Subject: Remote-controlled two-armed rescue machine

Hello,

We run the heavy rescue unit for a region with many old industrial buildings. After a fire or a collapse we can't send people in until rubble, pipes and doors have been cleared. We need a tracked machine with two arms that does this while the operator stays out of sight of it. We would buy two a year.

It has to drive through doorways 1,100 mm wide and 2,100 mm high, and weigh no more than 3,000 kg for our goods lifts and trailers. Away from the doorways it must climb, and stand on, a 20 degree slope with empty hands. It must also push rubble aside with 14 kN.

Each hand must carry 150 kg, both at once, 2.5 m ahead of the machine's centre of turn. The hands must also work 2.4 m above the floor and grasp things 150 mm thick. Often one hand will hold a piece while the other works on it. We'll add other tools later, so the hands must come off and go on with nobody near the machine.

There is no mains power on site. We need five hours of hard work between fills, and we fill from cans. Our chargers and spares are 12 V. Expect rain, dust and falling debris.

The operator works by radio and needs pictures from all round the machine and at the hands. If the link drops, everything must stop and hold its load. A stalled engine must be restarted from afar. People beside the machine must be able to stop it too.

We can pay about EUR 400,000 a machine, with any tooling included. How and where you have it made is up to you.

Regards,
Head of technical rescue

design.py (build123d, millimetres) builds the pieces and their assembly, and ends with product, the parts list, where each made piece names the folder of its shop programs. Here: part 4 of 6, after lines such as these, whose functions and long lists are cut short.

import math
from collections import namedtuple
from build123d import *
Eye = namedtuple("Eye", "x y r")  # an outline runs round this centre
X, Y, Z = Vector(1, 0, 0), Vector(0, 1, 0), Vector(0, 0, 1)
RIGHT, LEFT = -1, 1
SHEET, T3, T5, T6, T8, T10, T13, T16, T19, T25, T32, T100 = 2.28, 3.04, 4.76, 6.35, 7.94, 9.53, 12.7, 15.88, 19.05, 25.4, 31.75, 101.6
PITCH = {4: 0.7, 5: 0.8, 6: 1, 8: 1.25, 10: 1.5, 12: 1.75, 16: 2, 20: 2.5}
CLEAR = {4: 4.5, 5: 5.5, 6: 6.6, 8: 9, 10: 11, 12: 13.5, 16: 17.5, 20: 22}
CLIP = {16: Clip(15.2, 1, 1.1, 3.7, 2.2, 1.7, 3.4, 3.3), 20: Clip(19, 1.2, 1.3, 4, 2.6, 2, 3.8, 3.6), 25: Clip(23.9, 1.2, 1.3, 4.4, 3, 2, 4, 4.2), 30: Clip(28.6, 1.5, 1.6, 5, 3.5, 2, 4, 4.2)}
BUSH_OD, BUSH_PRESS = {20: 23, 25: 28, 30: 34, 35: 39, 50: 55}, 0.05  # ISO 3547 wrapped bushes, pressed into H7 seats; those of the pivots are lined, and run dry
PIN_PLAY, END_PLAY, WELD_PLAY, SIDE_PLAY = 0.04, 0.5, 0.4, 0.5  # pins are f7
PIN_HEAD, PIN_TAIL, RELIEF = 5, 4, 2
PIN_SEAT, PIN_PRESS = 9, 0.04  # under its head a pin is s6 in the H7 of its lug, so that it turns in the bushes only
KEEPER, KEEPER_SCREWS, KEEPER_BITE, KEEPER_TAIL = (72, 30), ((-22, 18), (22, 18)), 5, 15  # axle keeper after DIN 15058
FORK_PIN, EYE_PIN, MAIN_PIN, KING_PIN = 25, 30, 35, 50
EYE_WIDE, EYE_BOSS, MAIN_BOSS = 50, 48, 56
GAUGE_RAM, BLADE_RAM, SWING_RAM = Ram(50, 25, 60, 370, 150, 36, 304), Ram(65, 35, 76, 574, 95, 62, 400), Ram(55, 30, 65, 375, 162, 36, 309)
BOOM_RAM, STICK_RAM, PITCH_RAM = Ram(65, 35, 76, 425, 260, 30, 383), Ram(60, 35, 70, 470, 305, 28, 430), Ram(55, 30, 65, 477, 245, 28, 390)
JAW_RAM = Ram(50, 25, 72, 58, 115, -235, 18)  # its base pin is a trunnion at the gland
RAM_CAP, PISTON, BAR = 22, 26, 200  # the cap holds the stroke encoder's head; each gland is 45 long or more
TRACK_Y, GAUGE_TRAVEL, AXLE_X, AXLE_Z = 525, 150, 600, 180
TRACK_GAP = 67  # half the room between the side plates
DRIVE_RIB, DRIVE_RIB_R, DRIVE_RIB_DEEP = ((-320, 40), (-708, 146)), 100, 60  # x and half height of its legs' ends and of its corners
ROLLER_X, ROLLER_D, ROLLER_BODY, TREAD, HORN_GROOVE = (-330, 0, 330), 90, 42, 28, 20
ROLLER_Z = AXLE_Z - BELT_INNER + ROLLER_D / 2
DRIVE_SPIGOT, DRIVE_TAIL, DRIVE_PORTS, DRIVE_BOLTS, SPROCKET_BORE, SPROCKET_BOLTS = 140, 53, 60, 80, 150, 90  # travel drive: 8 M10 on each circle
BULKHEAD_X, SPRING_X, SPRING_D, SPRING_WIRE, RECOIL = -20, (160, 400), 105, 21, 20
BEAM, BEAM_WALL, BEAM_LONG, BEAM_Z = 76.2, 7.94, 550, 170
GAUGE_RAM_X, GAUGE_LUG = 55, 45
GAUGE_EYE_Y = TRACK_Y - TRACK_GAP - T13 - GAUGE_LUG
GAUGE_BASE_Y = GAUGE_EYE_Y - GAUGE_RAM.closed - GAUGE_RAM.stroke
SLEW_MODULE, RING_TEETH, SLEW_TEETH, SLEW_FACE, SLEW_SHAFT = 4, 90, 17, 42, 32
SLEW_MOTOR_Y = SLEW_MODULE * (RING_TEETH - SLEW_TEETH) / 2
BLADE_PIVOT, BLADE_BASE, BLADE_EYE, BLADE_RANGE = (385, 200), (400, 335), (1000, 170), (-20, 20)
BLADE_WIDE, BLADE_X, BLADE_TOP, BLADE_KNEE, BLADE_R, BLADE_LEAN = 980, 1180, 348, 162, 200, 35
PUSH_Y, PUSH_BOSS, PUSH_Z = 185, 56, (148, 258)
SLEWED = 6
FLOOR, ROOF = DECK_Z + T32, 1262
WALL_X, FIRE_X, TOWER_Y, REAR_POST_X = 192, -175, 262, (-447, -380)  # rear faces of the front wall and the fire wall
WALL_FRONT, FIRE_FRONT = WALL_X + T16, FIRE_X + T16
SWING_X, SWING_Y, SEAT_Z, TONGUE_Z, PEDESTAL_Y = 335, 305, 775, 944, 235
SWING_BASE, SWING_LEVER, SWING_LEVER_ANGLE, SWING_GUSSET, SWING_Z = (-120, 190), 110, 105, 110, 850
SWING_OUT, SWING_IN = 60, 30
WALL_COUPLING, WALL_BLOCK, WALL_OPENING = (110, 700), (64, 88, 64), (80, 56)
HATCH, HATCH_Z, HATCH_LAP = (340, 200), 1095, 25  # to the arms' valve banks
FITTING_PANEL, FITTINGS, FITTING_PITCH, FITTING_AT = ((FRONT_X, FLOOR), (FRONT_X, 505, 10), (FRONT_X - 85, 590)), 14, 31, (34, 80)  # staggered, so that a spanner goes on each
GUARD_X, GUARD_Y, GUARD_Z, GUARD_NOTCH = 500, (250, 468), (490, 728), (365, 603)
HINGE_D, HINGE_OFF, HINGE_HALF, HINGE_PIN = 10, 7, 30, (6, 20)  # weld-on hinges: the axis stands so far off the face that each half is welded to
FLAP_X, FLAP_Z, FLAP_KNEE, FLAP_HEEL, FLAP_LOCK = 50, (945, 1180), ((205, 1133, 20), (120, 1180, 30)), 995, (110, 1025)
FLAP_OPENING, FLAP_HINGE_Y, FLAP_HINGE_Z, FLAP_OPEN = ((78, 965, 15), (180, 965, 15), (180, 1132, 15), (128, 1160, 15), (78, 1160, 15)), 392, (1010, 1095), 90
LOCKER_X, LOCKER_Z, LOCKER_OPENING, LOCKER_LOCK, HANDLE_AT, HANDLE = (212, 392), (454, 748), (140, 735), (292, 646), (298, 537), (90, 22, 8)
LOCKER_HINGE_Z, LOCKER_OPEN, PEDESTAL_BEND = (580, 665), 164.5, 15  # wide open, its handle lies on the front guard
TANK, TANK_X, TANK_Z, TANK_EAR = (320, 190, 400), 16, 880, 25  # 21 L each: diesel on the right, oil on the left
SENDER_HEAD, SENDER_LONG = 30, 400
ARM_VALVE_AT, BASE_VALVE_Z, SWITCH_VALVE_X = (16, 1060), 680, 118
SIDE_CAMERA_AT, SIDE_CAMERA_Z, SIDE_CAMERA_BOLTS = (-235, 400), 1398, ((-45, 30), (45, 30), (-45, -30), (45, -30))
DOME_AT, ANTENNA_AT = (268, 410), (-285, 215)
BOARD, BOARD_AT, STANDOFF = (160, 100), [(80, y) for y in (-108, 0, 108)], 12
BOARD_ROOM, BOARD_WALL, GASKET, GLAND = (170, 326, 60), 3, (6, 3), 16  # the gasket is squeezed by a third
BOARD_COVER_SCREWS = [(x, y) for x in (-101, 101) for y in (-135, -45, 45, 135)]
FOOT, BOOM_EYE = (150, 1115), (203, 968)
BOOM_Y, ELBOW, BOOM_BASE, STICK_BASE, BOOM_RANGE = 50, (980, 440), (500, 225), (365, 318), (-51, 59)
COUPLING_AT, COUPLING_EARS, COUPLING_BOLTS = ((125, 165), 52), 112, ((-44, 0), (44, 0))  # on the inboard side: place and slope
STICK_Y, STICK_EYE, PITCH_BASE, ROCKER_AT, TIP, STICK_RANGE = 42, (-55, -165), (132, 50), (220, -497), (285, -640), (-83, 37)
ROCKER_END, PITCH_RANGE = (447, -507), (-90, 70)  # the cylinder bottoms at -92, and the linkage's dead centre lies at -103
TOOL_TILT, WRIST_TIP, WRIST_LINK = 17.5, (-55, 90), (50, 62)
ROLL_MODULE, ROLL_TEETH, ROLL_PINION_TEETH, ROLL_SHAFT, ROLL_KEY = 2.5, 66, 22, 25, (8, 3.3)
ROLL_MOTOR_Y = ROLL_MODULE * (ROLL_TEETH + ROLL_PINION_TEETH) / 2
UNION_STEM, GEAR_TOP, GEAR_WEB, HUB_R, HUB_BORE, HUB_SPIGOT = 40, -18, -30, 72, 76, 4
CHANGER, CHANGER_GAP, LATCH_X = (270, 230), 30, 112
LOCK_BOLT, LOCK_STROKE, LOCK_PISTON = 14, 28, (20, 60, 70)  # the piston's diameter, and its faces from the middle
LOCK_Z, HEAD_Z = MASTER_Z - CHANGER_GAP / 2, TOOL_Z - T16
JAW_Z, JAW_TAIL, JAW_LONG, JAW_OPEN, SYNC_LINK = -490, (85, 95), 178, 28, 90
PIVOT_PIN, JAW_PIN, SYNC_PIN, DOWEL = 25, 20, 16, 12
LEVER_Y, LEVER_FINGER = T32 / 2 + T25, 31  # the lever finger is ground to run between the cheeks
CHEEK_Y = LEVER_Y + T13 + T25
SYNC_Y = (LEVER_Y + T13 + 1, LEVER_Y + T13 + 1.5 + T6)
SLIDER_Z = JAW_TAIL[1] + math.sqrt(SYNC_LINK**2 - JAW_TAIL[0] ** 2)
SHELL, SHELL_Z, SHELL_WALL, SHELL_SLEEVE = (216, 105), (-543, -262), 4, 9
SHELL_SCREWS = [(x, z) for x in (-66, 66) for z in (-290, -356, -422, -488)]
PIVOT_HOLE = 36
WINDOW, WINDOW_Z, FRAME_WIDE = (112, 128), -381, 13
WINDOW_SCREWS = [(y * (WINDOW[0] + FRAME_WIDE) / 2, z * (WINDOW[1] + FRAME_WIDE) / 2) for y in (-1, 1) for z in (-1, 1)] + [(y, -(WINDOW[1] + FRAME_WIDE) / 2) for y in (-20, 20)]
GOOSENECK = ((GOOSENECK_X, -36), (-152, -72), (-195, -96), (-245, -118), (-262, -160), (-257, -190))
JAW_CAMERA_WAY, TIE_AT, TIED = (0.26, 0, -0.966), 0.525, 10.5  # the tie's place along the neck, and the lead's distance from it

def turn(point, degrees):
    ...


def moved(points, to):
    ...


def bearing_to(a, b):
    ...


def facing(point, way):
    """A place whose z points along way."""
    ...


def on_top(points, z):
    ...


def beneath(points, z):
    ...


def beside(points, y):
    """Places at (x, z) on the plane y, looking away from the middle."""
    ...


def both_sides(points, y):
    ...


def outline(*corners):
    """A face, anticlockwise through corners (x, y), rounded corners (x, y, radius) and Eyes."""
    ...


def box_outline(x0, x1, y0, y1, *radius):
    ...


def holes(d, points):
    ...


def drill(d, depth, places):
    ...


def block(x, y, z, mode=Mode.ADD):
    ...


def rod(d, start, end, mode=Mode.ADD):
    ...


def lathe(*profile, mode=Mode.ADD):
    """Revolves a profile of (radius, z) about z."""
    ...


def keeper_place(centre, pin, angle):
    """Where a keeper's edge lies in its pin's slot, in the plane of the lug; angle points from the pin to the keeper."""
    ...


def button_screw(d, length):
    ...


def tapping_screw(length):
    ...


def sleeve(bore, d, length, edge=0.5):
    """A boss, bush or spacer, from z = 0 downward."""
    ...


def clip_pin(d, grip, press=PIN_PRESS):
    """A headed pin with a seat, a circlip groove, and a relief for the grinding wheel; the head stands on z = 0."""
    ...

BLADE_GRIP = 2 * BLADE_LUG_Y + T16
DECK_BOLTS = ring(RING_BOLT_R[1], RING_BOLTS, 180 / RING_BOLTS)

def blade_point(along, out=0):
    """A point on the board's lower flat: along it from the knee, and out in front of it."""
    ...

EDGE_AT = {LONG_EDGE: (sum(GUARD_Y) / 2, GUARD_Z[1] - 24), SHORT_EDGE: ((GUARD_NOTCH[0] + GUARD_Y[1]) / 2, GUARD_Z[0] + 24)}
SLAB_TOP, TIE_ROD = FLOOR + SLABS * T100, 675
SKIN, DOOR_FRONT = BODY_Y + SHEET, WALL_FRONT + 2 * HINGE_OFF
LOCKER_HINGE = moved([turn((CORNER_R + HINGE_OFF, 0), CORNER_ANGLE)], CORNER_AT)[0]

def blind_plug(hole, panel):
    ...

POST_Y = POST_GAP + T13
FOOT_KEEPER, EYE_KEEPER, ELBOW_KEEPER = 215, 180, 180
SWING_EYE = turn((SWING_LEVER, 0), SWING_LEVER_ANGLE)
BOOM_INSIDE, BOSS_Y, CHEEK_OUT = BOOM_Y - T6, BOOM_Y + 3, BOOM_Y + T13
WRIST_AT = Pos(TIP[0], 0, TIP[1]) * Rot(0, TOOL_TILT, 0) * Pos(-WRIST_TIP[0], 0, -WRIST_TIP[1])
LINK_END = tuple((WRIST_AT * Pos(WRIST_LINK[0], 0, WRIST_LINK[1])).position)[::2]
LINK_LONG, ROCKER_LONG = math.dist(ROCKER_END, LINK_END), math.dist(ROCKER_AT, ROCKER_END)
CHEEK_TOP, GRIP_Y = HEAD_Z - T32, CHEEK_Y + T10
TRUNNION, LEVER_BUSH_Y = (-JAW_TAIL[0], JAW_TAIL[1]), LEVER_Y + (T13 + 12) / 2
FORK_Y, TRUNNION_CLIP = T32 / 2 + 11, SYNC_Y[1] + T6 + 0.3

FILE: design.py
def make_jaw_barrel():
    """Trunnion along y at the origin, rod toward +x."""
    ram = JAW_RAM
    with BuildPart() as part:
        rod(ram.tube, (ram.back, 0, 0), (ram.front, 0, 0))
        chamfer(part.edges().filter_by(GeomType.CIRCLE), 2)
        rod(34, (0, 1 - LEVER_Y, 0), (0, LEVER_Y - 1, 0))
        rod(JAW_PIN - PIN_PLAY, (0, -LEVER_Y - T13, 0), (0, SYNC_Y[1] - 0.3, 0))
        rod(CLIP[SYNC_PIN].groove, (0, 0, 0), (0, CHEEK_Y - 6, 0))
        for y0, y1 in ((0, TRUNNION_CLIP), (TRUNNION_CLIP + CLIP[SYNC_PIN].slot, CHEEK_Y - 6)):
            rod(SYNC_PIN - PIN_PLAY, (0, y0, 0), (0, y1, 0))
        block((-20, 10), (-14, 14), (28, 44))  # check valves
        rod(18, (ram.back + 22, 0, 30), (ram.back + 22, 0, 54))
        rod(8, (ram.back + 22, 0, 39), (-20, 0, 39))  # feed pipe
        rod(ram.bore, (-20 - PISTON - ram.stroke, 0, 0), (-20, 0, 0), Mode.SUBTRACT)
        rod(ram.rod + 0.1, (-20, 0, 0), (ram.front, 0, 0), Mode.SUBTRACT)
    return part.part


def make_jaw_rod():
    ram = JAW_RAM
    tail = -20 - PISTON - ram.stroke - ram.closed
    with BuildPart() as part:
        rod(ram.bore - 0.1, (tail, 0, 0), (tail + PISTON, 0, 0))
        rod(ram.rod, (tail, 0, 0), (-32, 0, 0))
        rod(34, (0, -FORK_Y, 0), (0, FORK_Y, 0))
        block((-39, 0), (-FORK_Y, FORK_Y), (-14, 14))
        block((-28, 20), (-T32 / 2 - SIDE_PLAY, T32 / 2 + SIDE_PLAY), (-20, 20), Mode.SUBTRACT)
        rod(JAW_PIN, (0, -FORK_Y, 0), (0, FORK_Y, 0), Mode.SUBTRACT)
    return part.part


def make_jaw_rod_pin():
    """It is seated in the rod's fork and turns in the finger's bush; one circlip holds it there, the other holds the centring link on its end."""
    r, small, step = (JAW_PIN - PIN_PLAY) / 2, (SYNC_PIN - PIN_PLAY) / 2, -FORK_Y - SYNC_Y[0] + 0.2
    groove = lambda d, z: [((d - PIN_PLAY) / 2, z - CLIP[d].slot), (CLIP[d].groove / 2, z - CLIP[d].slot), (CLIP[d].groove / 2, z), ((d - PIN_PLAY) / 2, z)]
    near, seat = step - T6 - END_PLAY, (JAW_PIN + PIN_PRESS) / 2
    end = near - CLIP[SYNC_PIN].slot - 3
    with BuildPart() as pin:
        lathe((0, end), (small - 1, end), (small, end + 1), *groove(SYNC_PIN, near), (small, step), (r - 1, step), (r, step + 1), *groove(JAW_PIN, -2 * FORK_Y - END_PLAY),
              (r, -PIN_SEAT), (seat, -PIN_SEAT), (seat, -RELIEF), (r - 0.3, -RELIEF), (r - 0.3, 0), (13.5, 0), (13.5, 4), (12.5, 5), (0, 5))
    return pin.part


def make_centring_link():
    with BuildPart() as link:
        with BuildSketch(Plane.XZ):
            add(outline(Eye(0, 0, 14), Eye(SYNC_LINK, 0, 14)))
            holes(SYNC_PIN, [(0, 0), (SYNC_LINK, 0)])
        extrude(amount=T6 / 2, both=True)
    return link.part


SLIDER_Y = GRIP_Y + 0.3


def make_slider_pin():
    """It runs in the slots of both cheeks, and keeps the two jaws alike."""
    return clip_pin(SYNC_PIN, 2 * SLIDER_Y, press=0)


SLEEVE_LONG = SHELL[1] - 3 - GRIP_Y  # it takes the screw's load off the plastic


def make_shell_sleeve():
    return sleeve(CLEAR[6], SHELL_SLEEVE, SLEEVE_LONG, 0.2)


def make_gripper_shell():
    """The half on +y; turned about the roll axis it is the other half."""
    wide, half = SHELL
    with BuildPart() as shell:
        for inset, mode in ((0, Mode.ADD), (SHELL_WALL, Mode.SUBTRACT)):
            x, low = wide / 2 - inset, SHELL_Z[0] + inset
            with BuildPart(mode=mode) as body:
                extrude(Plane.XZ * outline((-x, low, 46 - inset), (x, low, 46 - inset), (x, SHELL_Z[1]), (-x, SHELL_Z[1])), amount=inset - half)
                fillet([e for e in body.faces().sort_by(Axis.Y)[-1].edges() if e.center().Z < SHELL_Z[1] - 1], 24 - inset)
        for place in beside(SHELL_SCREWS, half - 1):
            with Locations(place):
                Cylinder(8, half - 1 - GRIP_Y, align=(Align.CENTER, Align.CENTER, Align.MAX))
        for s in (-1, 1):
            ends = [(y, WINDOW_Z + z) for y, z in WINDOW_SCREWS if y > 0]
            for y, z in ends:
                rod(11, (s * (wide / 2 - 1), y, z), (s * (wide / 2 - 13), y, z))
            drill(3.3, 13, [facing((s * wide / 2, y, z), X * s) for y, z in ends])
        extrude(Plane.YZ * box_outline(-WINDOW[0] / 2, WINDOW[0] / 2, WINDOW_Z - WINDOW[1] / 2, WINDOW_Z + WINDOW[1] / 2, 3), amount=wide, both=True, mode=Mode.SUBTRACT)
        extrude(Plane.YZ * box_outline(-62, 62, SHELL_Z[0] - 30, JAW_Z - 22, 14), amount=wide, both=True, mode=Mode.SUBTRACT)  # the jaws' mouth
        block((-wide, wide), (0, 0.15), SHELL_Z, Mode.SUBTRACT)
        drill(SHELL_SLEEVE - 0.04, half - GRIP_Y, beside(SHELL_SCREWS, half))
        drill(11.5, 3.3, beside(SHELL_SCREWS, half))
        drill(PIVOT_HOLE, SHELL_WALL, beside([(0, JAW_Z)], half))
    return shell.part


def make_shell_screw():
    return button_screw(6, 20)


def make_pivot_plug():
    return blind_plug(PIVOT_HOLE, SHELL_WALL)


def make_window_frame():
    with BuildPart() as frame:
        with BuildSketch():
            RectangleRounded(WINDOW[0] + 2 * FRAME_WIDE, WINDOW[1] + 2 * FRAME_WIDE, 3)
            RectangleRounded(*WINDOW, 3, mode=Mode.SUBTRACT)
            holes(CLEAR[4], WINDOW_SCREWS)
        extrude(amount=T3)
    return frame.part


def make_window_screw():
    return tapping_screw(13)


# ---- Where the bodies stand
Frame = namedtuple("Frame", "body place side")
Copy = namedtuple("Copy", "name piece body shape way group welded step")
SIDES = {RIGHT: "right", LEFT: "left"}
OUT = "out"  # a way of fitting: along y, from the side on which the copy lies
UPPER = Rot(0, 0, SLEWED)
copies, built = [], {}


def along(a, b):
    """At a in the xz plane, with x toward b."""
    return Pos(a[0], 0, a[1]) * Rot(0, -bearing_to(a, b), 0)


def shifted(point):
    return Pos(point[0], 0, point[1])


def sided(body, place):
    return [Frame(f"{SIDES[s]} {body}", place(s), s) for s in SIDES]


def within(frames, body=None, place=Pos()):
    """The same frames for another body, or moved by place."""
    return [Frame(f"{SIDES.get(f.side, '')} {body}".strip() if body else f.body, f.place * (place(f.side) if callable(place) else place), f.side) for f in frames]


def pair(y):
    return [Pos(0, -y, 0), Pos(0, y, 0)]


def both_ends(z):
    """Places on the two faces of a wheel."""
    return on_top([(0, 0)], z) + beneath([(0, 0)], -z)


def half_turn(s, about=Z):
    """Turns the left side's piece over for the right side."""
    return Rot(*(about * 180)) if s == RIGHT else Pos()


def turned(s, places=(Pos(),)):
    return [half_turn(s) * p for p in places]


def inboard(s, half, at, slope):
    """A place on a link's inboard side, with x along the slope."""
    return Plane((at[0], -s * half, at[1]), x_dir=(math.cos(math.radians(slope)), 0, math.sin(math.radians(slope))), z_dir=-Y * s).location


def keeper_on(centre, pin, angle, y):
    s = math.copysign(1, y)
    return facing((0, y, 0), Y * s) * keeper_place((centre[0], -s * centre[1]), pin, -s * angle)


def kept_pin(keeper, pin):
    return keeper * Pos(0, KEEPER_BITE - pin / 2, 0)


def keeper_bolts(keeper):
    return [keeper * p for p in on_top(KEEPER_SCREWS, T6)]


def own(keeper):
    """The way from which a keeper slides into its slot."""
    return Plane(keeper).y_dir


def fit(frames, make, places=(Pos(),), way=None, group="", welded=False, unit=False):
    """Copies of a piece at places in each frame, noted in the order of assembly. They come in along way, or along their own z;
    a group is built aside; a unit's second part comes with the first."""
    piece = " ".join(w.upper() if w[1:].isdigit() else w for w in make.__name__.capitalize().split("_")[1:])
    piece = piece[0].upper() + piece[1:]
    shape, placed = built.get(piece) or built.setdefault(piece, make()), []
    for k, f in enumerate(frames):
        for place in places(f.side) if callable(places) else places:
            local = way(f.side) if callable(way) else way
            local = Plane(place).z_dir if local is None else Y * math.copysign(1, place.position.Y) if local is OUT else local
            name = f"{piece}-{sum(c.piece == piece for c in copies) + 1}"
            aside = f"{SIDES.get(f.side, '')} {group} {k // 2 + 1 if len(frames) > 2 else ''}".strip() if group else ""
            step = copies[-len(frames)].step if unit else name
            placed.append(f.place * place * shape)
            copies.append(Copy(name, piece, f.body, placed[-1], direction(f, local), aside, welded, step))
    return placed


def weld(frames, group, make, places=(Pos(),), way=Z):
    return fit(frames, make, places, way, group, welded=True)


def direction(frame, way):
    return (Location((0, 0, 0), frame.place.orientation) * Pos(way)).position


BASE, BODY = [Frame("centre frame", Pos(), 0)], [Frame("upper frame", UPPER, 0)]
BASE_SIDES, BODY_SIDES = ([Frame(f.body, f.place, s) for s in SIDES] for f in BASE + BODY)
TRACKS = sided("track frame", lambda s: Pos(0, s * TRACK_Y, 0))
DRIVES = within(TRACKS, place=lambda s: facing((-AXLE_X, 0, AXLE_Z), Y * s))
SPROCKETS = within(DRIVES, "sprocket")
YOKES = within(TRACKS, "idler yoke", Pos(0, 0, AXLE_Z))
IDLERS = within(YOKES, "idler", facing((AXLE_X, 0, 0), Y))
ROLLERS = [f for k, x in enumerate(ROLLER_X) for f in within(TRACKS, f"roller {k + 1}", facing((x, 0, ROLLER_Z), Y))]
GAUGE_BASES = within(BASE_SIDES, place=lambda s: Plane((s * GAUGE_RAM_X, s * GAUGE_BASE_Y, BEAM_Z), x_dir=Y * s, z_dir=X * s).location)
GAUGE_EYES = within(GAUGE_BASES, "track frame", Pos(GAUGE_EYE_Y - GAUGE_BASE_Y, 0, 0))
BLADE = within(BASE, "blade")
SLEW_PINION = within(BODY, "slew pinion", Pos(0, SLEW_MOTOR_Y, 0) * Rot(0, 0, 90))
TANKS = within(BODY_SIDES, place=lambda s: Pos(TANK_X, 0, TANK_Z) * half_turn(-s) * facing((0, -TOWER_Y - T13, 0), -Y))
POSTS = sided("swing post", lambda s: UPPER * Pos(SWING_X, s * SWING_Y, 0))
FLAPS, LOCKER = sided("flap", lambda s: UPPER), within(BODY, "locker")
FLAP_LOCKS = within(FLAPS, place=lambda s: beside([FLAP_LOCK], s * (SKIN + SHEET))[0] * Rot(0, 0, 180))
LOCKER_LOCKS = within(LOCKER, place=beside([LOCKER_LOCK], -SKIN)[0] * Rot(0, 0, 180))
FLAP_PLUGS, LOCKER_PLUGS = within(FLAP_LOCKS, "flap lock"), within(LOCKER_LOCKS, "locker lock")
KINGS = [Frame("upper frame", f.place, f.side) for f in POSTS]
BOOMS = within(POSTS, "boom", shifted(FOOT))
COUPLINGS = within(BOOMS, place=lambda s: inboard(s, BOOM_Y + T13, *COUPLING_AT))
FRONT_COUPLINGS = within(BODY_SIDES, place=lambda s: facing((WALL_FRONT, s * WALL_COUPLING[0], WALL_COUPLING[1]), X) * Rot(0, 0, 90))
STICKS = within(BOOMS, "stick", shifted(ELBOW))
ROCKERS = within(STICKS, "rocker", along(ROCKER_AT, ROCKER_END))
LINKS_H = within(STICKS, "tool link", along(ROCKER_END, LINK_END))
WRISTS = within(STICKS, "wrist", WRIST_AT)
ROLL_MOTORS = within(WRISTS, place=lambda s: half_turn(s) * Pos(0, ROLL_MOTOR_Y, 0))
ROLL_PINIONS = within(ROLL_MOTORS, "roll pinion", Rot(0, 0, 90))
BELLS, TOOLS = within(WRISTS, "bell"), within(WRISTS, "gripper")
LOCKS = [within(BELLS, place=Pos(x, 0, LOCK_Z)) for x in (-LATCH_X, LATCH_X)]
LOCK_BOLTS = [within(LOCKS[k // 2], f"lock {k + 1}", facing((0, 0, 0), Y if k % 2 else -Y)) for k in range(4)]
PIVOTS = within(TOOLS, place=Pos(0, 0, JAW_Z))
JAWS, COUNTER_JAWS = within(PIVOTS, "jaw"), within(PIVOTS, "counter jaw")
JAW_LINKS = within(PIVOTS, "jaw link", along(JAW_TAIL, (0, SLIDER_Z)))
COUNTER_LINKS = within(PIVOTS, "counter link", along(TRUNNION, (0, SLIDER_Z)))
SLIDERS = within(PIVOTS, "jaw slider", Pos(0, 0, SLIDER_Z))


def cylinder(frames, name, base, eye, over=Pos()):
    """The frames of a barrel and of its rod, between two pins in the xz plane."""
    barrels = within(frames, f"{name} barrel", along(base, eye) * over)
    return barrels, within(barrels, f"{name} rod", Pos(math.dist(base, eye), 0, 0))


SWING_PIN = (SWING_X + SWING_EYE[0], SWING_EYE[1] - SWING_Y)
SWING_PLANES = within(BODY_SIDES, place=lambda s: Pos(0, 0, SWING_Z) * Rot(90 * s, 0, 0))
BLADE_BARREL, BLADE_ROD = cylinder(BASE, "blade", BLADE_BASE, BLADE_EYE)
SWING_BARRELS, SWING_RODS = cylinder(SWING_PLANES, "swing", (SWING_BASE[0], -SWING_BASE[1]), SWING_PIN, Rot(180, 0, 0))
BOOM_BARRELS, BOOM_RODS = cylinder(BOOMS, "boom", BOOM_BASE, (BOOM_EYE[0] - FOOT[0], BOOM_EYE[1] - FOOT[1]), Rot(180, 0, 0))
STICK_BARRELS, STICK_RODS = cylinder(BOOMS, "stick", STICK_BASE, (ELBOW[0] + STICK_EYE[0], ELBOW[1] + STICK_EYE[1]))
PITCH_BARRELS, PITCH_RODS = cylinder(STICKS, "pitch", PITCH_BASE, ROCKER_END)
JAW_BARRELS, JAW_RODS = cylinder(PIVOTS, "jaw", TRUNNION, JAW_TAIL)

EYE_BUSHES = both_sides([(0, 0)], EYE_WIDE / 2)
BLADE_KEEPER = lambda s: keeper_on(BLADE_PIVOT, MAIN_PIN, 180, s * (PUSH_Y + BLADE_GRIP / 2))
KING_KEEPER = Pos(0, 0, TONGUE_Z + T32) * keeper_place((0, 0), KING_PIN, 180)
FOOT_KEEP, EYE_KEEP = keeper_on(FOOT, MAIN_PIN, FOOT_KEEPER, -POST_Y), keeper_on(BOOM_EYE, EYE_PIN, EYE_KEEPER, -POST_Y)
ELBOW_KEEP = keeper_on(ELBOW, MAIN_PIN, ELBOW_KEEPER, CHEEK_OUT)
UNION_KEEPER = keeper_place((0, 0), UNION_STEM, 0)
COVER_Y = TRACK_GAP + T13 + DRIVE_RIB_DEEP + T5
GAUGE_PINS = lambda s: [(s * GAUGE_RAM_X, s * GAUGE_BASE_Y)]
GAUGE_ROD_PINS = lambda s: [(s * GAUGE_RAM_X, s * (GAUGE_EYE_Y - TRACK_Y))]
SWING_BASE_PINS = [(SWING_BASE[0], s * SWING_BASE[1]) for s in SIDES]
SWING_ROD_PINS = lambda s: [(SWING_EYE[0], -s * SWING_EYE[1])]
FORK_TOP, FORK_CLIP = EYE_WIDE / 2, EYE_WIDE / 2 + END_PLAY
VALVE_BANKS = [facing((FIRE_FRONT, 0, BASE_VALVE_Z), X)] + [facing((ARM_VALVE_AT[0], s * TOWER_Y, ARM_VALVE_AT[1]), -Y * s) for s in SIDES]
VALVE_HATCH = facing((WALL_FRONT, 0, HATCH_Z), X)
BOARD_COVER_AT, GLAND_Z = moved(BOARD_COVER_SCREWS, BOARD_AT[1]), ROOF + BOARD_ROOM[2] + BOARD_WALL
CAM_NUT = Pos(0, 0, -SHEET - 3)
flap_hinges = lambda s, ridge: [Pos(WALL_FRONT + HINGE_OFF, s * FLAP_HINGE_Y, z) * Rot(0, 0, ridge) for z in FLAP_HINGE_Z]
locker_hinges = lambda ridge: [Pos(*LOCKER_HINGE, z) * Rot(0, 0, ridge) for z in LOCKER_HINGE_Z]
on_fire_wall = lambda at: facing((FIRE_X, *at), -X)
edge_places = lambda length: [facing((GUARD_X, s * EDGE_AT[length][0], EDGE_AT[length][1]), X) for s in SIDES]
WINDOWS = [half_turn(s) * facing((SHELL[0] / 2, 0, WINDOW_Z), X) for s in SIDES]
LATCHES = [Pos(x, s * (CHANGER[1] + T25) / 2, 0) for x in (-LATCH_X, LATCH_X) for s in SIDES]
JAW_CAMERA = facing((GOOSENECK[-1][0], 0, GOOSENECK[-1][1]), Vector(JAW_CAMERA_WAY))
SIDE_CAMERAS = [Pos(SIDE_CAMERA_AT[0], s * SIDE_CAMERA_AT[1], ROOF) * half_turn(s) for s in SIDES]
ANTENNAS = [(ANTENNA_AT[0], s * ANTENNA_AT[1]) for s in SIDES]
BLADE_EDGE = Plane((blade_point(64)[0], 0, blade_point(64)[1]), x_dir=Y, z_dir=(turn((1, 0), BLADE_LEAN)[0], 0, turn((1, 0), BLADE_LEAN)[1])).location


# ---- What the pieces are
CHARCOAL, BLACK, BLUE, ORANGE, LILAC = "#23262c paint", "#17181b paint", "#2f9be0 paint", "#f4661e paint", "#e4e1ee paint"
S460, S355, S235, DC01, C45, CRMO, ALUMINIUM = "structural steel S460", "structural steel S355", "mild steel S235", "steel DC01", "steel C45", "alloy steel 42CrMo4", "aluminium 6061-T6"
MADE = [
    (S460, BLACK, "Gauge tube"),
    (S460, CHARCOAL, "Post rib"),
    (S355, BLACK, "Centre top, Centre web, Cylinder lug, Gauge collar, Blade lug, Blade anchor, Ring seat, Track inner plate, Spring bulkhead, Track outer plate, Idler rail, "
                  "Hose tray, Motor cover, Hose shield, Cover post, Belt slider, Drive rib, Track diaphragm, Idler tie, Gauge beam, Yoke bridge, Yoke arm, Blade back, Blade rib, Blade end, Blade rod lug, Push arm, Push arm boss, Gripper head, Gripper cheek"),
    (S235, BLACK, "Ring drum, Track roof, Cylinder guard, Torque plate, Sight cover, Counterweight slab, Slab washer, Tank back, Tank neck, Right tank wrap, Left tank wrap, Tank end"),
    (S355, "#6f7580 paint", "Blade board"),
    ("wear steel 450 HB", "#6f7580 paint", "Cutting edge"),
    (S355, CHARCOAL, "Deck, Front wall, Fire wall, Swing anchor, Tower web, Rear post, Post seat, Post tongue, Roof plate, King tube, Swing lever, Post back, Post side, "
                     "Post keeper side, Boom belly, Boom side, Boom cap, Foot boss, Eye boss, Short eye boss, Boom back, Lifting eye, Stick rear, Stick side, Elbow boss, "
                     "Tip boss, Stick front, Link web, Link side, Rocker, Keeper, Hose guide, Coupling pad"),
    (S235, CHARCOAL, "Pedestal, Battery pedestal, Fitting panel, Right front guard, Left front guard, Roof rim, Mast, Mast flange"),
    (DC01, CHARCOAL, "Front hood, Front hood end, Side pod, Side pod end, Rear hood, Rear hood wall, Rear hood bulkhead, Middle hood, Fuse hatch, Tail cover, Right door, Left door, "
                     "Right filler flap, Left filler flap, Valve hatch, Locker cover, Air baffle, Seam strap, Stick seam strap"),
    (S355, BLUE, "Elbow cheek, Elbow keeper cheek"),
    (S235, ORANGE, "Side edge guard, Long edge guard, Short edge guard, Corner guard"),
    (CRMO, ORANGE, "Lever finger, Finger lever"),
    ("wear steel 450 HB", ORANGE, "Fork finger"),
    (S355, ORANGE, "Finger cheek"),
    (S355, LILAC, "Wrist plate, Wrist ear, Roll housing, Wrist bell, Master plate, Tool plate"),
    ("PA12", LILAC, "Gear guard, Gripper shell"),
    ("PA12", BLACK, "Board cover"),
    (ALUMINIUM, "aluminium", "Window frame"),
    (C45, BLACK, "Sprocket, Idler, Track roller"),
    (C45, "zinc steel", "Stop block, Latch block, Centring link, Jaw spacer, Slew pinion washer, Roll pinion washer, Small end washer"),
    (DC01, "zinc steel", "Roller shim"),
    (CRMO, "steel", "Fork pin, Idler axle, Roller shaft, Blade pin, Lug pin, King pin, Foot pin, Post eye pin, Eye pin, Elbow pin, Link pin, Jaw rod pin, Jaw pivot pin, "
                    "Slider pin, Swing pin, Guide pin, Key pin, Slew pinion, Roll pinion, Roll gear"),
    ("phosphor bronze", "bronze", "Thrust washer, Roller washer, Idler washer"),
    ("spring steel", "blackened steel", "Recoil spring"),
    ("FR4", "green plastic", "Valve driver board"),
]

FASTENERS = {  # hexagon bolts are class 10.9, socket screws 12.9
    "Short bolt M8": "ISO4017 M8x16", "Bolt M8": "ISO4017 M8x25", "Bolt M10": "ISO4017 M10x25", "Adjuster bolt": "ISO4017 M10x35", "Bolt M12": "ISO4017 M12x30",
    "Slew motor bolt": "ISO4017 M12x35", "Ring bolt": "ISO4017 M12x60", "Recoil bolt": "ISO4017 M16x70",
    "Board screw": "ISO4762 M4x8", "Lock screw": "ISO4762 M6x25", "Block screw": "ISO4762 M6x35", "Outer ring screw": "ISO4762 M8x65",
    "Screw M8": "ISO4762 M8x30", "Sprocket screw": "ISO4762 M10x35", "Head screw": "ISO4762 M10x35", "Ring screw": "ISO4762 M12x55",
    "Cover screw": "ISO7380 M6x12", "Guard screw": "ISO7380 M6x16", "Shell screw": "ISO7380 M6x20", "Window screw": "TAPPING 4.2x13", "Gear guard screw": "ISO4762 M4x12",
    "Axle set screw": "ISO4026 M8x25", "Clinch nut": "CLINCH M6", "Nut M10": "ISO4032 M10", "Dowel": "ISO2338 12x30", "Small dowel": "ISO2338 8x20", "Nut M20": "ISO4032 M20", "Tie rod": f"ROD M20x{TIE_ROD}",
}
RAMS = {"Gauge": GAUGE_RAM, "Blade": BLADE_RAM, "Swing": SWING_RAM, "Boom": BOOM_RAM, "Stick": STICK_RAM, "Pitch": PITCH_RAM, "Jaw": JAW_RAM}
STEEL_GRAMS = 7.85e-3  # a cubic millimetre
TRAVEL_DRIVE = "travel drive: axial piston motor 11 cm3, planetary reducer 40:1, spring brake, counterbalance valve and encoder, 200 bar, 1280 N m"
SLEW_DRIVE = "orbital hydraulic motor 200 cm3, 200 bar, 560 N m, splined shaft ISO 14 6 x 26 x 32, with spring brake, crossover valves and encoder"
ROLL_DRIVE = "orbital hydraulic motor 80 cm3, 140 bar, 150 N m, shaft 25, with spring brake, holding valves and encoder"
SLEW_BEARING = "four-point ball slewing ring 515 x 55, sealed, with grease port, inner gear module 4, 90 teeth"
ROLL_BEARING = "crossed roller bearing, outer ring counterbored, inner ring tapped, 12 holes each, sealed, 90 x 210 x 25, static 76.8 kN"
ROTARY_JOINT, ROTARY_UNION = "hydraulic rotary joint, 12 ways, 250 bar, with slip ring, 6 ways", "hydraulic rotary union, 4 ways, 250 bar, with flat-face couplers and slip ring"
LOCK = "twin locking cylinder with hardened bolts 14 x 28, shut by springs, opened by oil, 200 bar, with lock sensors"
WRIST_CAMERA = "camera with ring lamp 12 V 4 W on a gooseneck, M10 stud"
QUARTER_TURN = "cam lock with key, M19 x 1, quarter turn, with its nut and a cranked cam"
UNITS = {  # name as sold, material, finish, grams, and its threads as diameter: pitch; studs and their nuts go in with thread lock
    "Rubber track": ("rubber crawler 230 x 48 x 70 with steel cords and cores", "rubber", "black rubber", 62000, {}),
    "Travel motor": (TRAVEL_DRIVE, "steel", BLACK, 14000, {10: 1.5}),
    "Travel hub": (TRAVEL_DRIVE, "steel", BLACK, 11000, {10: 1.5}),
    "Grease cylinder": ("track adjuster: grease cylinder 40 x 60 with fill and release valve and spring seat", "steel", BLACK, 7000, {10: 1.5, 16: 2}),
    "Slew inner ring": (SLEW_BEARING, "steel", "blackened steel", 17500, {}),
    "Slew outer ring": (SLEW_BEARING, "steel", "blackened steel", 20000, {12: 1.75}),
    "Rotary joint housing": (ROTARY_JOINT, "steel", BLACK, 6500, {}),
    "Rotary joint spindle": (ROTARY_JOINT, "steel", "steel", 7500, {}),
    "Slew motor": (SLEW_DRIVE, "steel", BLACK, 11000, {}),
    "Slew shaft": (SLEW_DRIVE, "steel", "steel", 900, {8: 1.25}),
    "Roll motor": (ROLL_DRIVE, "steel", BLACK, 6000, {12: 1.5}),
    "Roll shaft": (ROLL_DRIVE, "steel", "steel", 320, {6: 1}),
    "Roll bearing inner ring": (ROLL_BEARING, "steel", "steel", 1860, {8: 1.25}),
    "Roll bearing outer ring": (ROLL_BEARING, "steel", "steel", 3040, {}),
    "Rotary union body": (ROTARY_UNION, "steel", "#d9a514 paint", 5500, {8: 1.25}),
    "Rotary union stem": (ROTARY_UNION, "steel", "steel", 1400, {}),
    "Lock barrel": (LOCK, "steel", LILAC, 1400, {6: 1}),
    "Lock bolt": (LOCK, "steel", "chrome", 110, {}),
    "Tool coupler": ("tool-side block of flat-face couplers, 2 ways, 250 bar, with contacts", "steel", "zinc steel", 600, {}),
    "Hose fitting": ("hydraulic hose end DN8 with bulkhead union M16 x 1.5, 350 bar", "steel", "zinc steel", 150, {16: 1.5}),
    "Grease elbow": ("elbow union M8 for a 6 mm grease line", "steel", "zinc steel", 22, {8: 1.25}),
    "Grease nipple": ("remote grease nipple DIN 71412, M8, with a union for a 6 mm line", "steel", "zinc steel", 10, {8: 1.25}),
    "Port adaptor": ("straight stud adaptor ISO 8434-1, 8L, M12 x 1.5 to M14 x 1.5, 315 bar", "steel", "zinc steel", 25, {12: 1.5, 14: 1.5}),
    "Hose elbow": ("hydraulic hose end DN6, 90 degrees, with swivel nut M14 x 1.5, 315 bar", "steel", "zinc steel", 110, {14: 1.5}),
    "Multi coupling": ("hydraulic multi-coupling, 9 ways, 250 bar, with a 19-pin plug", "aluminium", BLACK, 4000, {}),
    "Wall coupling": ("hydraulic multi-coupling, 4 ways, 250 bar, with a 19-pin plug", "steel", "zinc steel", 2000, {}),
    "Roller seal": ("grease seal with dust lip, DIN 3760, for a 25 shaft in a 40 seat, 7 wide, NBR", "rubber", "black rubber", 11.8, {}),
    "Idler seal": ("grease seal with dust lip, DIN 3760, for a 30 shaft in a 47 seat, 7 wide, NBR", "rubber", "black rubber", 15.8, {}),
    "Diesel engine": ("three-cylinder diesel engine 0.9 L, 11 kW at 2400 rpm, with 12 V starter, 60 A alternator, stop solenoid, harness, fan and adaptor for a remote oil filter", "cast iron", "#4b5560 paint", 78000, {8: 1.25, 10: 1.5}),
    "Engine mount": ("rubber engine mount 50 x 40, two M10 studs", "steel", "black rubber", 220, {10: 1.5}),
    "Hydraulic pump": ("load-sensing piston pump 18 cm3, 200 bar, with power limiter and pilot pump, SAE A flange", "steel", BLACK, 12000, {}),
    "Cooler": ("radiator and oil cooler with shroud, filled", "aluminium", BLACK, 16000, {6: 1}),
    "Silencer": ("exhaust silencer with shrouded tail pipe", "steel", "steel", 4500, {}),
    "Air cleaner": ("engine air cleaner with bracket", "PP", "black plastic", 1500, {}),
    "Coolant bottle": ("coolant bottle 0.4 L with bracket", "PP", "white plastic", 550, {}),
    "Water separator": ("fuel filter and water separator with bracket", "aluminium", "aluminium", 700, {}),
    "Filler cap": ("vented filler cap M36 x 2 with NBR seal", "aluminium", BLACK, 200, {36: 2}),
    "Level sender": (f"tube level sender 12 V 0.3 W, {SENDER_LONG} long, M36 x 2, with NBR bonded seal", "aluminium", "aluminium", 300, {36: 2}),
    "Tank outlet": ("tank union for the fuel return, M36 x 2, with NBR bonded seal", "steel", "zinc steel", 300, {36: 2}),
    "Fuel cock": ("fuel shut-off cock DN6 with strainer, M36 x 2, with NBR bonded seal", "brass", "brass", 400, {36: 2}),
    "Suction elbow": ("tank elbow DN32 with strainer, M36 x 2, with NBR bonded seal", "steel", "zinc steel", 550, {36: 2}),
    "Return elbow": ("tank elbow DN32 with drop pipe and drain port, M36 x 2, with NBR bonded seal", "steel", "zinc steel", 750, {36: 2}),
    "Drain plug": ("screw plug M36 x 2 with NBR bonded seal", "steel", "zinc steel", 200, {36: 2}),
    "Return filter": ("spin-on return filter 10 um, 60 L/min, with bypass and bracket", "aluminium", "aluminium", 1400, {}),
    "Oil filter": ("remote spin-on engine oil filter, 3/4-16 UNF, with bypass and bracket", "aluminium", "aluminium", 900, {}),
    "Battery fuse": ("battery terminal clamp with 80 A fuse and cover", "PA6", "red plastic", 150, {}),
    "Battery": ("starter battery 12 V 40 Ah, JIS B19, with hold-down frame", "PP", "black plastic", 10500, {8: 1.25}),
    "Isolator": ("battery isolator switch 12 V 250 A with key, M22 x 1.5", "PA6", "red plastic", 180, {22: 1.5}),
    "Valve bank": ("bank of 6 load-sensing proportional valves, 200 bar, 30 L/min each, with main and port relief valves, a 3/2 valve, and 13 coils 12 V 1.2 A", "steel", "#4b5560 paint", 21000, {}),
    "Controller": ("mobile machine controller 12 V 10 W, 3 CAN lines, Ethernet, 2 level inputs, 5 outputs, IP67", "aluminium", "aluminium", 1300, {}),
    "Radio": ("radio control receiver 12 V 5 W with watchdog relay, CAN", "aluminium", "aluminium", 800, {}),
    "Video encoder": ("video encoder 12 V 15 W, 8 channels, Ethernet, IP67", "aluminium", "aluminium", 900, {}),
    "Data radio": ("wireless data and video transceiver 12 V 10 W, 54 Mbit/s, Ethernet, IP67", "aluminium", "aluminium", 500, {}),
    "Tilt sensor": ("two-axis inclinometer 12 V 1 W, CAN, IP67", "aluminium", "aluminium", 200, {}),
    "Fuse box": ("sealed fuse and relay box 12 V 80 A with 10 blade fuses, and main, starter, fuel solenoid and valve supply relays", "PA6", "black plastic", 1500, {}),
    "Lead grommet": ("rubber grommet for a 22 mm hole, 22 x 17, 2.3 mm panel", "rubber", "black rubber", 2, {}),
    "Loom grommet": ("rubber grommet for a 72 mm hole, 72 x 67, 2.3 mm panel", "rubber", "black rubber", 6, {}),
    "Cover grommet": ("rubber grommet for a 72 mm hole, 72 x 67, 4.8 mm panel", "rubber", "black rubber", 8, {}),
    "Roof grommet": ("rubber grommet for a 50 mm hole, 50 x 45, 12.7 mm panel", "rubber", "black rubber", 9, {}),
    "Wall grommet": ("rubber grommet for a 50 mm hole, 50 x 45, 15.9 mm panel", "rubber", "black rubber", 10, {}),
    "Door plug": ("rubber blanking plug for a 22 mm hole, 2.3 mm panel", "rubber", "black rubber", 2, {}),
    "Pivot plug": ("rubber blanking plug for a 36 mm hole, 4 mm panel", "rubber", "#dcdce4 plastic", 4, {}),
    "Board gasket": ("closed-cell NBR foam gasket 6 x 3, self-adhesive", "foam", "black rubber", 3, {}),
    "Cable gland": ("sealing gland for cables of 5 to 10 mm, M16 x 1.5, IP68", "PA6", "grey plastic", 7, {16: 1.5}),
    "Gland nut": ("plastic lock nut M16 x 1.5", "PA6", "grey plastic", 2, {16: 1.5}),
    "Cam lock": (QUARTER_TURN, "zinc", "chrome", 14, {19: 1}),
    "Lock plug": (QUARTER_TURN, "zinc", "chrome", 13, {}),
    "Cam lock nut": (QUARTER_TURN, "steel", "zinc steel", 3, {19: 1}),
    "Flap cam": (QUARTER_TURN, "steel", "zinc steel", 11, {}),
    "Locker cam": (QUARTER_TURN, "steel", "zinc steel", 18, {}),
    "Hinge foot": ("pin half of a weld-on lift-off hinge 10 x 60, greased, with brass washer", "mild steel S235", CHARCOAL, 24, {}),
    "Hinge socket": ("socket half of a weld-on lift-off hinge 10 x 60", "mild steel S235", CHARCOAL, 15, {}),
    "Locker handle": ("weld-on bow handle 8 x 90", "mild steel S235", "zinc steel", 49, {}),
    "Shell sleeve": (f"knurled compression limiter for M6, {SHELL_SLEEVE} x {SLEEVE_LONG:.1f}, brass", "brass", "brass", 4, {}),
    "Standoff": (f"male-female hexagon standoff M4 x {STANDOFF} + 8, 7 across flats, brass", "brass", "brass", 4, {4: 0.7}),
    "Stop button": ("emergency stop button 22 mm, IP65, mushroom head, 2 NC", "PA6", "red plastic", 60, {22: 1.5}),
    "Key switch": ("key switch 22 mm, IP65, off, on and start", "PA6", "black plastic", 70, {22: 1.5}),
    "Panel nut": ("panel nut M22 x 1.5", "PA6", "black plastic", 4, {22: 1.5}),
    "Antenna dome": ("dome antenna 2.4 and 5 GHz, M16 stud", "ASA", "white plastic", 450, {16: 1.5}),
    "Thin nut M16": ("thin nut M16 x 1.5", "steel", "zinc steel", 16, {16: 1.5}),
    "Laser scanner": ("laser scanner 12 V 8 W, 30 m, IP67", "aluminium", "#7d8a96 paint", 600, {6: 1}),
    "Mast camera": ("pan and tilt camera 12 V 15 W, IP66", "aluminium", BLACK, 3500, {}),
    "Side camera": ("zoom camera with LED lamps 12 V 20 W, IP66", "aluminium", BLACK, 4200, {8: 1.25}),
    "Dome camera": ("dome camera 12 V 3 W, IP66, M16 stud", "aluminium", "white paint", 300, {16: 1.5}),
    "Gooseneck": (WRIST_CAMERA, "stainless steel", "stainless steel", 250, {10: 1.5}),
    "Wrist camera": (WRIST_CAMERA, "aluminium", BLACK, 200, {}),
    "Cable tie": ("cable tie 3.6 x 100, PA66", "PA6", "#2440b0 plastic", 0.3, {}),
    "Work lamp": ("LED work lamp 12 V 10 W, M8 stud", "aluminium", "white paint", 400, {8: 1.25}),
}
GROUP_WAYS = {  # whence each group comes, in the frame of its first copy; OUT is from its own side of the robot
    "track frame": OUT, "final drive": OUT, "motor cover": -X, "tensioner": X, "idler": X, "roller": -Z, "blade": X, "upper frame": Z, "slew drive": Z, "power pack": Z, "post": X, "tank": OUT, "roof": Z,
    "front hood": Z, "rear hood": Z, "middle hood": Z, "boom": Vector(1, 0, 1), "stick": X, "tool link": X, "wrist": -Z, "bearing": -Z, "roll drive": Z,
    "gripper": -Z, "jaws": -Z, "fork": -X, "finger": X, "battery": -Y, "cooler": Z, "board cover": Z, "locker": -Y, "flap": OUT,
    "blade cylinder": Z, "boom cylinder": -Z, "stick cylinder": X, "pitch cylinder": Z, "near lever": -Y, "far lever": Y,
}
TRAVELS = {"Sprocket": 140, "Panel nut": 70, "Gooseneck": 30, "@right gripper": 120, "@left gripper": 120}  # where its own length is not the measure
PATHS = {  # ways in that turn a corner, from the place outward
    **{f"@{SIDES[s]} final drive": [Y * s * (DRIVE_TAIL + 2), X * -340] for s in SIDES},
    **{f"@{SIDES[s]} motor cover": [Y * s * -3, X * -480] for s in SIDES},
    **{f"Bolt M10-{8 * (s == LEFT) + k}": [Y * -s * (DRIVE_RIB_DEEP + 40)] for s in SIDES for k in range(1, 9)},
    **{f"Ring bolt-{k}": [Z * 80, direction(BODY[0], Vector(DECK_BOLTS[k - 1]) * -0.5), Z * 850] for k in (2, 6, 11, 15)},
    **{f"Thin nut M16-{k + 1}": [direction(BODY[0], Vector(-16, 0, -16)), direction(BODY[0], X * -70), Z * 800] for k in range(FITTINGS)},
    **{f"Cover screw-{k}": [Z * 35, direction(BODY[0], Y * s * 300)] for k, s in ((10, RIGHT), (11, LEFT))},
    **{f"@{SIDES[s]} flap": [Z * (HINGE_PIN[1] + 1), direction(BODY[0], X * 14), direction(BODY[0], Y * s * 130)] for s in SIDES},
    "@locker": [Z * (HINGE_PIN[1] + 1), direction(BODY[0], X * 12), direction(BODY[0], Y * -60)],
    "Grease elbow-1": [Z * 40, direction(BODY[0], X * -30), Z * 850],
    "@cooler": [direction(BODY[0], Y * -20), Z * 850],
}
ONE_BY_ONE = ("Bolt M8", "Bolt M10", "Ring bolt", "Short bolt M8", "Guard screw")
GROUP_FRAMES = {
    **dict.fromkeys(("track frame", "tensioner", "idler", "roller", "blade"), BASE),
    **dict.fromkeys(("wrist", "bearing", "roll drive", "gripper", "jaws", "fork", "finger", "near lever", "far lever"), WRISTS),
    "blade cylinder": BLADE_BARREL, "boom cylinder": BOOM_BARRELS, "stick cylinder": STICK_BARRELS, "pitch cylinder": PITCH_BARRELS,
}


def numbers(vector):
    return [round(v, 9) + 0 for v in vector]


def threads(piece, pitches):
    """The piece's round faces of these diameters are threads."""
    found = []
    for face in built[piece].faces().filter_by(GeomType.CYLINDER):
        rims = face.edges().filter_by(GeomType.CIRCLE)
        if len(rims) > 1 and (d := round(2 * rims[0].radius, 2)) in pitches:
            start, *_, end = sorted(numbers(rim.arc_center) for rim in rims)
            male = face.normal_at(rims[0] @ 0.5).dot(rims[0] @ 0.5 - rims[0].arc_center) > 0
            found.append({"male": male, "d": d, "pitch": pitches[d], "from": start, "to": end})
    return found


def parts_list():
    pieces = {name: {"folder": name.lower().replace(" ", "_"), "material": material, "finish": finish} for material, finish, names in MADE for name in names.split(", ")}
    pieces |= {name: {"bought": size + " with thread lock" * size.startswith(("ISO4", "ISO7", "ROD"))} for name, size in FASTENERS.items()}
    for name, (sold, material, finish, grams, pitches) in UNITS.items():
        pieces[name] = {"bought": sold, "material": material, "finish": finish, "grams": grams, "threads": threads(name, pitches)}
    for name, ram in RAMS.items():
        sold = f"hydraulic cylinder {ram.bore}/{ram.rod} x {ram.stroke}, {BAR} bar, with wiper, seals, holding valve, stroke encoder and pressure sensors"
        for part, finish in ((f"{name} barrel", CHARCOAL), (f"{name} rod", "chrome")):
            pieces[part] = {"bought": sold, "material": "steel", "finish": finish, "grams": round(built[part].volume * STEEL_GRAMS, -1)}
    pieces["Blade barrel"]["threads"] = threads("Blade barrel", {8: 1.25})
    for name, d in (("Trunnion bush", 20), ("Short bush", 25), ("Link bush", 30), ("Eye bush", 30), *((f"Bush {d}", d) for d in BUSH_OD)):
        pieces[name] = {"bought": f"steel-backed plain bush, PTFE lined, {d} x {BUSH_OD[d]} x {built[name].bounding_box().size.Z:.0f}", "material": "steel", "finish": "bronze"}
    for name, d in (("Roller bush", 25), ("Idler bush", 30)):
        pieces[name] = {"bought": f"wrapped bronze bush with grease pockets, {d} x {BUSH_OD[d]} x {d}", "material": "phosphor bronze", "finish": "bronze"}
    for d in CLIP:
        pieces[f"Clip {d}"] = {"bought": f"shaft circlip DIN 471 {d} x {CLIP[d].thick}, groove {CLIP[d].groove} x {CLIP[d].slot}", "material": "spring steel", "finish": "blackened steel", "flexible": True}
    pieces["Deck"]["threads"] = threads("Deck", PITCH)
    return pieces


# ---- How they hold together and go together
def touching(these, those):
    """Pairs of copies on one body that meet."""
    boxes = {c.name: c.shape.bounding_box(optimal=False) for c in these + those}
    near = lambda a, b: all(p <= q + 1 for u, v in ((a, b), (b, a)) for p, q in zip(boxes[u.name].min, boxes[v.name].max))
    return [(a.name, b.name) for k, a in enumerate(these) for b in (those[:k] if those is these else those) if a.body == b.body and near(a, b) and a.shape.distance_to(b.shape) < WELD_PLAY]


def joins():
    welded, bushes = [c for c in copies if c.welded], [c for c in copies if "bush" in c.piece.lower() or c.piece.endswith("seal")]
    seats = [c for c in copies if c.piece in ("Idler", "Track roller", "King tube", "Swing lever", "Swing anchor", "Link side", "Lever finger", "Finger lever", "Finger cheek") or c.piece.endswith(("boss", " barrel", " rod"))]
    seated = [c for c in copies if c.piece in ("Lug pin", "Eye pin", "Link pin", "Jaw pivot pin", "Jaw rod pin", "Swing pin")]
    lugs = [c for c in copies if c.piece in ("Blade anchor", "Blade rod lug", "Eye boss", "Short eye boss", "Rocker", "Wrist ear", "Gripper cheek", "Swing barrel", "Swing rod", "Jaw rod")]
    group, shapes = {c.name: c.group for c in copies}, {c.name: c.shape for c in copies}
    clips, pins = [c for c in copies if c.piece.startswith("Clip")], [c for c in copies if c.piece.endswith("pin") or c.piece == "Jaw barrel"]
    meeting = lambda piece, *seats: touching([c for c in copies if c.piece == piece], [c for c in copies if c.piece in seats])
    return [
        *([a, b, "weld"] for a, b in touching(welded, welded) if group[a] == group[b]),  # MAG fillet welds; under the doors they are chamfered and dressed flush
        *([a, b, "snap"] for a, b in touching(clips, pins)),
        *([a, b, "press"] for a, b in meeting("Shell sleeve", "Gripper shell", "Board cover") + meeting("Dowel", "Finger cheek")),
        *([a, b, "press"] for a, b in meeting("Small dowel", "Wrist plate", "Master plate", "Tool plate") + meeting("Clinch nut", "Middle hood")),
        ["Battery fuse-1", "Battery-1", "clamp"],
        *([a, b, "tie"] for a, b in meeting("Cable tie", "Gooseneck")),
        *([a, b, "press"] for a, b in touching(bushes, seats) + touching(seated, lugs) if (shapes[a] & shapes[b]) and (shapes[a] & shapes[b]).volume > 1),
    ]


def group_way(path):
    kind = next(k for k in sorted(GROUP_WAYS, key=len, reverse=True) if k in path.split("/")[-1])
    way = Y * (RIGHT if path.startswith(SIDES[RIGHT]) else LEFT) if GROUP_WAYS[kind] is OUT else GROUP_WAYS[kind]
    return direction(GROUP_FRAMES.get(kind, BODY)[0], way.normalized())


def move(name, way, moving):
    """A step: it comes along way from a little more than its own length away."""
    if name in PATHS:
        return {"put": [name], "path": [numbers(leg) for leg in PATHS[name]]}
    reach = [Vector(v).dot(way) for c in moving for v in c.shape.vertices()]
    step = {"put": [name], "from": numbers(way), "travel": TRAVELS.get(name.split("-")[0], round(max(reach) - min(reach) + 20))}
    drawn_back = {copy_of("Lock bolt", f.side, k): numbers(direction(f, -Z) * LOCK_STROKE) for k, bolts in enumerate(LOCK_BOLTS) for f in bolts if name == "@" + named(f, "gripper")}
    return step | ({"aside": drawn_back} if drawn_back else {})


def order(path=""):
    """The steps that build a group; a group inside it goes in when its last copy is there."""
    inside = [c for c in copies if not path or (c.group + "/").startswith(path + "/")]
    child = lambda c: "/".join(c.group.split("/")[: path.count("/") + 1 + bool(path)])
    last, steps, step_of = {child(c): c for c in inside}, [], {}
    for c in inside:
        if child(c) != path:
            if last[child(c)] is c:
                steps += [{"group": child(c), "steps": order(child(c))}, move("@" + child(c), group_way(child(c)), [m for m in inside if child(m) == child(c)])]
        elif c.step != c.name:
            step_of[c.step]["put"].append(c.name)
        elif c.piece == "Rubber track":
            steps.append({"put": [c.name], "in_place": "wound"})  # it is levered on with the idler let back by LET_DOWN
        elif c.piece == "Cable tie":
            steps.append({"put": [c.name], "in_place": "tied"})
        elif c.piece in FASTENERS and c.piece not in ONE_BY_ONE and steps and steps[-1].get("from") == numbers(c.way) and steps[-1]["put"][0].startswith(c.piece + "-"):
            steps[-1]["put"].append(c.name)
        else:
            steps.append(step_of.setdefault(c.name, move(c.name, c.way, [m for m in inside if m.step == c.name])))
    return steps


# ---- How it moves
joints, loops, stops, couples, drives = [], [], [], [], []


def point(frame, *at):
    return numbers((frame.place * Pos(*at)).position)


def copy_of(piece, side, pairs=0):
    """The piece's copy on that side of the robot, after so many earlier pairs."""
    return f"{piece}-{2 * pairs + (2 if side == LEFT else 1)}"


def named(frame, name):
    return f"{SIDES.get(frame.side, '')} {name}".strip()


def joint(name, kind, parents, frames, axis, span=None, at=(0, 0, 0), **more):
    for parent, f in zip(parents * len(frames), frames):
        way = direction(f, axis(f.side) if callable(axis) else axis)
        joints.append({"name": named(f, name), "type": kind, "on": parent.body, "moves": f.body, "at": point(f, *at), "axis": numbers(way), **({"range": list(span)} if span else {}), **more})


def loop(these, those, at=(0, 0, 0)):
    loops.extend({"between": [a.body, b.body], "at": point(b, *at), "axis": numbers(direction(b, Y))} for a, b in zip(these, those))


def drive(name, frames, fixed, moving, rated, peak, speed):
    drives.extend({"joint": named(f, name), "by": [copy_of(fixed, f.side), copy_of(moving, f.side)], "rated": rated, "peak": peak, "speed": speed, "brake": True} for f in frames)


def ram_ends(name, frames, ram, span):
    """The piston stops at each end of the barrel."""
    stops.extend({"joint": named(f, name), "at": end, "between": [copy_of(f"{ram} rod", f.side), copy_of(f"{ram} barrel", f.side)]} for f in frames for end in span)


def ram_axis(name, frames, parents, barrels, rods, pushed, *rating):
    """A cylinder that stands on parents and pushes a link; its holding valve is the brake."""
    ram = RAMS[name.capitalize()]
    length = (rods[0].place.position - barrels[0].place.position).length
    span = (round(ram.closed - length, 2), round(ram.closed + ram.stroke - length, 2))
    joint(f"{name} barrel", "hinge", parents, barrels, Y)
    joint(f"{name} rod", "slide", barrels, rods, X, span)
    ram_ends(f"{name} rod", rods, name.capitalize(), span)
    loop(pushed, rods)
    drive(name, frames, f"{name.capitalize()} barrel", f"{name.capitalize()} rod", *rating)


def locked_lid(name, lid, lock, plug, axis, at, number, catch, ends):
    """A lid on two lift-off hinges, and what meets at its ends. The key turns the cam from behind the opening's edge; the lock's wafers hold the plug."""
    unit, latch = [f"Lock plug-{number}", f"Cam lock-{number}"], named(lid, f"{name} lock")
    joint(f"{name} lock", "hinge", [lock], [plug], Z, (0, 90), holds_by=unit)
    joint(name, "hinge", BODY, [lid], axis, ends, at, after={latch: 90}, holds_by=catch, lifts_off=True)
    stops.extend({"joint": latch, "at": end, "between": unit} for end in (0, 90))
    stops.extend({"joint": named(lid, name), "at": end, "between": between} for end, between in ends.items())


def mechanism():
    """A cylinder's peak is its force at relief pressure times its lever as drawn, on the side that does the work; the lever changes over the range"""
    joint("gauge", "slide", BASE, TRACKS, lambda s: -Y * s, (0, GAUGE_TRAVEL))
    ram_ends("gauge", TRACKS, "Gauge", (0, GAUGE_TRAVEL))
    drive("gauge", TRACKS, "Gauge barrel", "Gauge rod", 24000, 29000, 30)
    joint("track", "hinge", TRACKS, SPROCKETS, lambda s: Z * s)
    drive("track", TRACKS, "Travel motor", "Travel hub", 1100, 1280, 270)
    joint("recoil", "slide", TRACKS, YOKES, -X, (0, RECOIL))
    stops.extend({"joint": named(f, "recoil"), "at": at, "between": [copy_of("Yoke bridge", f.side), copy_of(stop, f.side)]} for f in YOKES for at, stop in ((0, "Recoil bolt"), (RECOIL, "Grease cylinder")))
    joint("idler", "hinge", YOKES, IDLERS, Z)
    couples.extend({"follows": named(f, "idler"), "drive": named(f, "track"), "between": [copy_of("Idler", f.side), copy_of("Sprocket", f.side)], "belt": copy_of("Rubber track", f.side)} for f in TRACKS)
    for k in range(len(ROLLER_X)):
        joint(f"roller {k + 1}", "hinge", TRACKS, ROLLERS[2 * k : 2 * k + 2], Z)  # the belt turns them too
    joint("blade", "hinge", BASE, BLADE, Y, BLADE_RANGE, (BLADE_PIVOT[0], 0, BLADE_PIVOT[1]))
    ram_axis("blade", BLADE, BASE, BLADE_BARREL, BLADE_ROD, BLADE, 5000, 6300, 15)
    joint("slew", "hinge", BASE, BODY, Z)
    joint("slew pinion", "hinge", BODY, SLEW_PINION, Z)
    couples.append({"follows": "slew pinion", "drive": "slew", "ratio": -RING_TEETH / SLEW_TEETH, "between": ["Slew pinion-1", "Slew inner ring-1"]})
    drive("slew", BODY, "Slew motor", "Slew shaft", 2500, 2800, 42)
    joint("swing", "hinge", BODY, POSTS, lambda s: Z * s, (-SWING_IN, SWING_OUT), (0, 0, SWING_Z))
    ram_axis("swing", POSTS, BODY, SWING_BARRELS, SWING_RODS, POSTS, 2000, 2900, 20)
    joint("boom", "hinge", POSTS, BOOMS, Y, BOOM_RANGE)
    ram_axis("boom", BOOMS, BOOMS, BOOM_BARRELS, BOOM_RODS, POSTS, 7500, 9500, 20)
    joint("stick", "hinge", BOOMS, STICKS, Y, STICK_RANGE)
    ram_axis("stick", STICKS, BOOMS, STICK_BARRELS, STICK_RODS, STICKS, 4700, 5900, 30)
    joint("pitch", "hinge", STICKS, WRISTS, Y, PITCH_RANGE, (WRIST_TIP[0], 0, WRIST_TIP[1]))
    joint("rocker", "hinge", STICKS, ROCKERS, Y)
    joint("tool link", "hinge", ROCKERS, LINKS_H, Y)
    loop(WRISTS, LINKS_H, (LINK_LONG, 0, 0))
    ram_axis("pitch", WRISTS, STICKS, PITCH_BARRELS, PITCH_RODS, ROCKERS, 2400, 3000, 40)
    joint("roll", "hinge", WRISTS, BELLS, Z, (-180, 180))
    joint("roll pinion", "hinge", WRISTS, ROLL_PINIONS, Z)
    couples.extend({"follows": named(f, "roll pinion"), "drive": named(f, "roll"), "ratio": -ROLL_TEETH / ROLL_PINION_TEETH, "between": [copy_of("Roll pinion", f.side), copy_of("Roll gear", f.side)]} for f in TOOLS)
    drive("roll", BELLS, "Roll motor", "Roll shaft", 300, 420, 60)
    for k, bolts in enumerate(LOCK_BOLTS):
        joint(f"lock {k + 1}", "slide", BELLS, bolts, -Z, (0, LOCK_STROKE))
        for f in bolts:
            name, unit = named(f, f"lock {k + 1}"), [copy_of("Lock barrel", f.side, k // 2), copy_of("Lock bolt", f.side, k)]
            stops.extend({"joint": name, "at": end, "between": unit[::-1]} for end in (0, LOCK_STROKE))
            drives.append({"joint": name, "by": unit, "rated": 2400, "peak": 3000, "speed": 30})
    for bell, f in zip(BELLS, TOOLS):
        latch, stop = (copy_of(piece, RIGHT, 2 * (f.side == LEFT)) for piece in ("Latch block", "Stop block"))
        opened = {named(f, f"lock {k + 1}"): LOCK_STROKE for k in range(len(LOCK_BOLTS))}
        joint("tool change", "slide", [bell], [f], -Z, (0, 60), comes_out=True, after=opened, holds_by=[copy_of("Lock bolt", f.side), latch])
        stops.append({"joint": named(f, "tool change"), "at": 0, "between": [latch, stop]})
    joint("jaw", "hinge", TOOLS, JAWS, -Y, (0, JAW_OPEN))
    joint("counter jaw", "hinge", TOOLS, COUNTER_JAWS, Y)
    ram_axis("jaw", JAWS, COUNTER_JAWS, JAW_BARRELS, JAW_RODS, JAWS, 1500, 1850, 14)
    joint("jaw link", "hinge", JAW_RODS, JAW_LINKS, Y)
    joint("counter link", "hinge", JAW_BARRELS, COUNTER_LINKS, Y)
    joint("jaw slider", "slide", TOOLS, SLIDERS, Z)
    loop(JAW_LINKS, SLIDERS)
    loop(COUNTER_LINKS, SLIDERS)
    for k, (f, lock, plug) in enumerate(zip(FLAPS, FLAP_LOCKS, FLAP_PLUGS), 1):
        flap, door = (f"{SIDES[f.side].capitalize()} {piece}-1" for piece in ("filler flap", "door"))
        locked_lid("flap", f, lock, plug, Z * -f.side, flap_hinges(f.side, 0)[0].position, k, [f"Flap cam-{k}", door], {0: [flap, door], FLAP_OPEN: [flap, "Front wall-1"]})
    ends = {0: ["Locker cover-1", "Battery pedestal-1"], LOCKER_OPEN: ["Locker handle-1", "Right front guard-1"]}
    locked_lid("locker", *LOCKER, *LOCKER_LOCKS, *LOCKER_PLUGS, Z, locker_hinges(0)[0].position, 3, ["Locker cam-1", "Battery pedestal-1"], ends)
    return {"joints": joints, "loops": loops, "stops": stops, "couples": couples, "drives": drives}


# ---- Hoses and looms
def via(frames, s, *points):
    """Points in the frame of one side; their y counts outboard."""
    f = frames[-1] if s == LEFT else frames[0]
    return [(f.body, (f.place * Pos(x, s * y, z)).position) for x, y, z in points]


def local(frames, s, *points):
    f = frames[-1] if s == LEFT else frames[0]
    return [(f.body, (f.place * Pos(*p)).position) for p in points]


def cable(d, *runs, finish="black rubber"):
    stations = [station for run in runs for station in run]
    chords = [(b - a).normalized() for (_, a), (_, b) in zip(stations, stations[1:])]
    ways = [chords[0], chords[0], *((u + v).normalized() for u, v in zip(chords[1:-2], chords[2:-1])), chords[-1], chords[-1]]
    return {"d": d, "finish": finish, "through": [[body, numbers(p), numbers(w)] for (body, p), w in zip(stations, ways)]}


def ram_port(barrels, s, ram, k, way=-1):
    """The last straight into the valve block of a cylinder, from its base's side or its rod's."""
    x, y, z = ram.front - 62.5 + way * 22.5, (k - 0.5) * 22, -ram.tube / 2 - 14
    return local(barrels, s, (x + way * 45, y * 1.3, z - 6), (x, y, z))


def guided(frames, s, half, guide, across, out):
    """A point in a hose guide's window."""
    (x, z), slope = guide
    dx, dz = turn((0, across), slope)
    return via(frames, s, (x + dx, -half - out, z + dz))
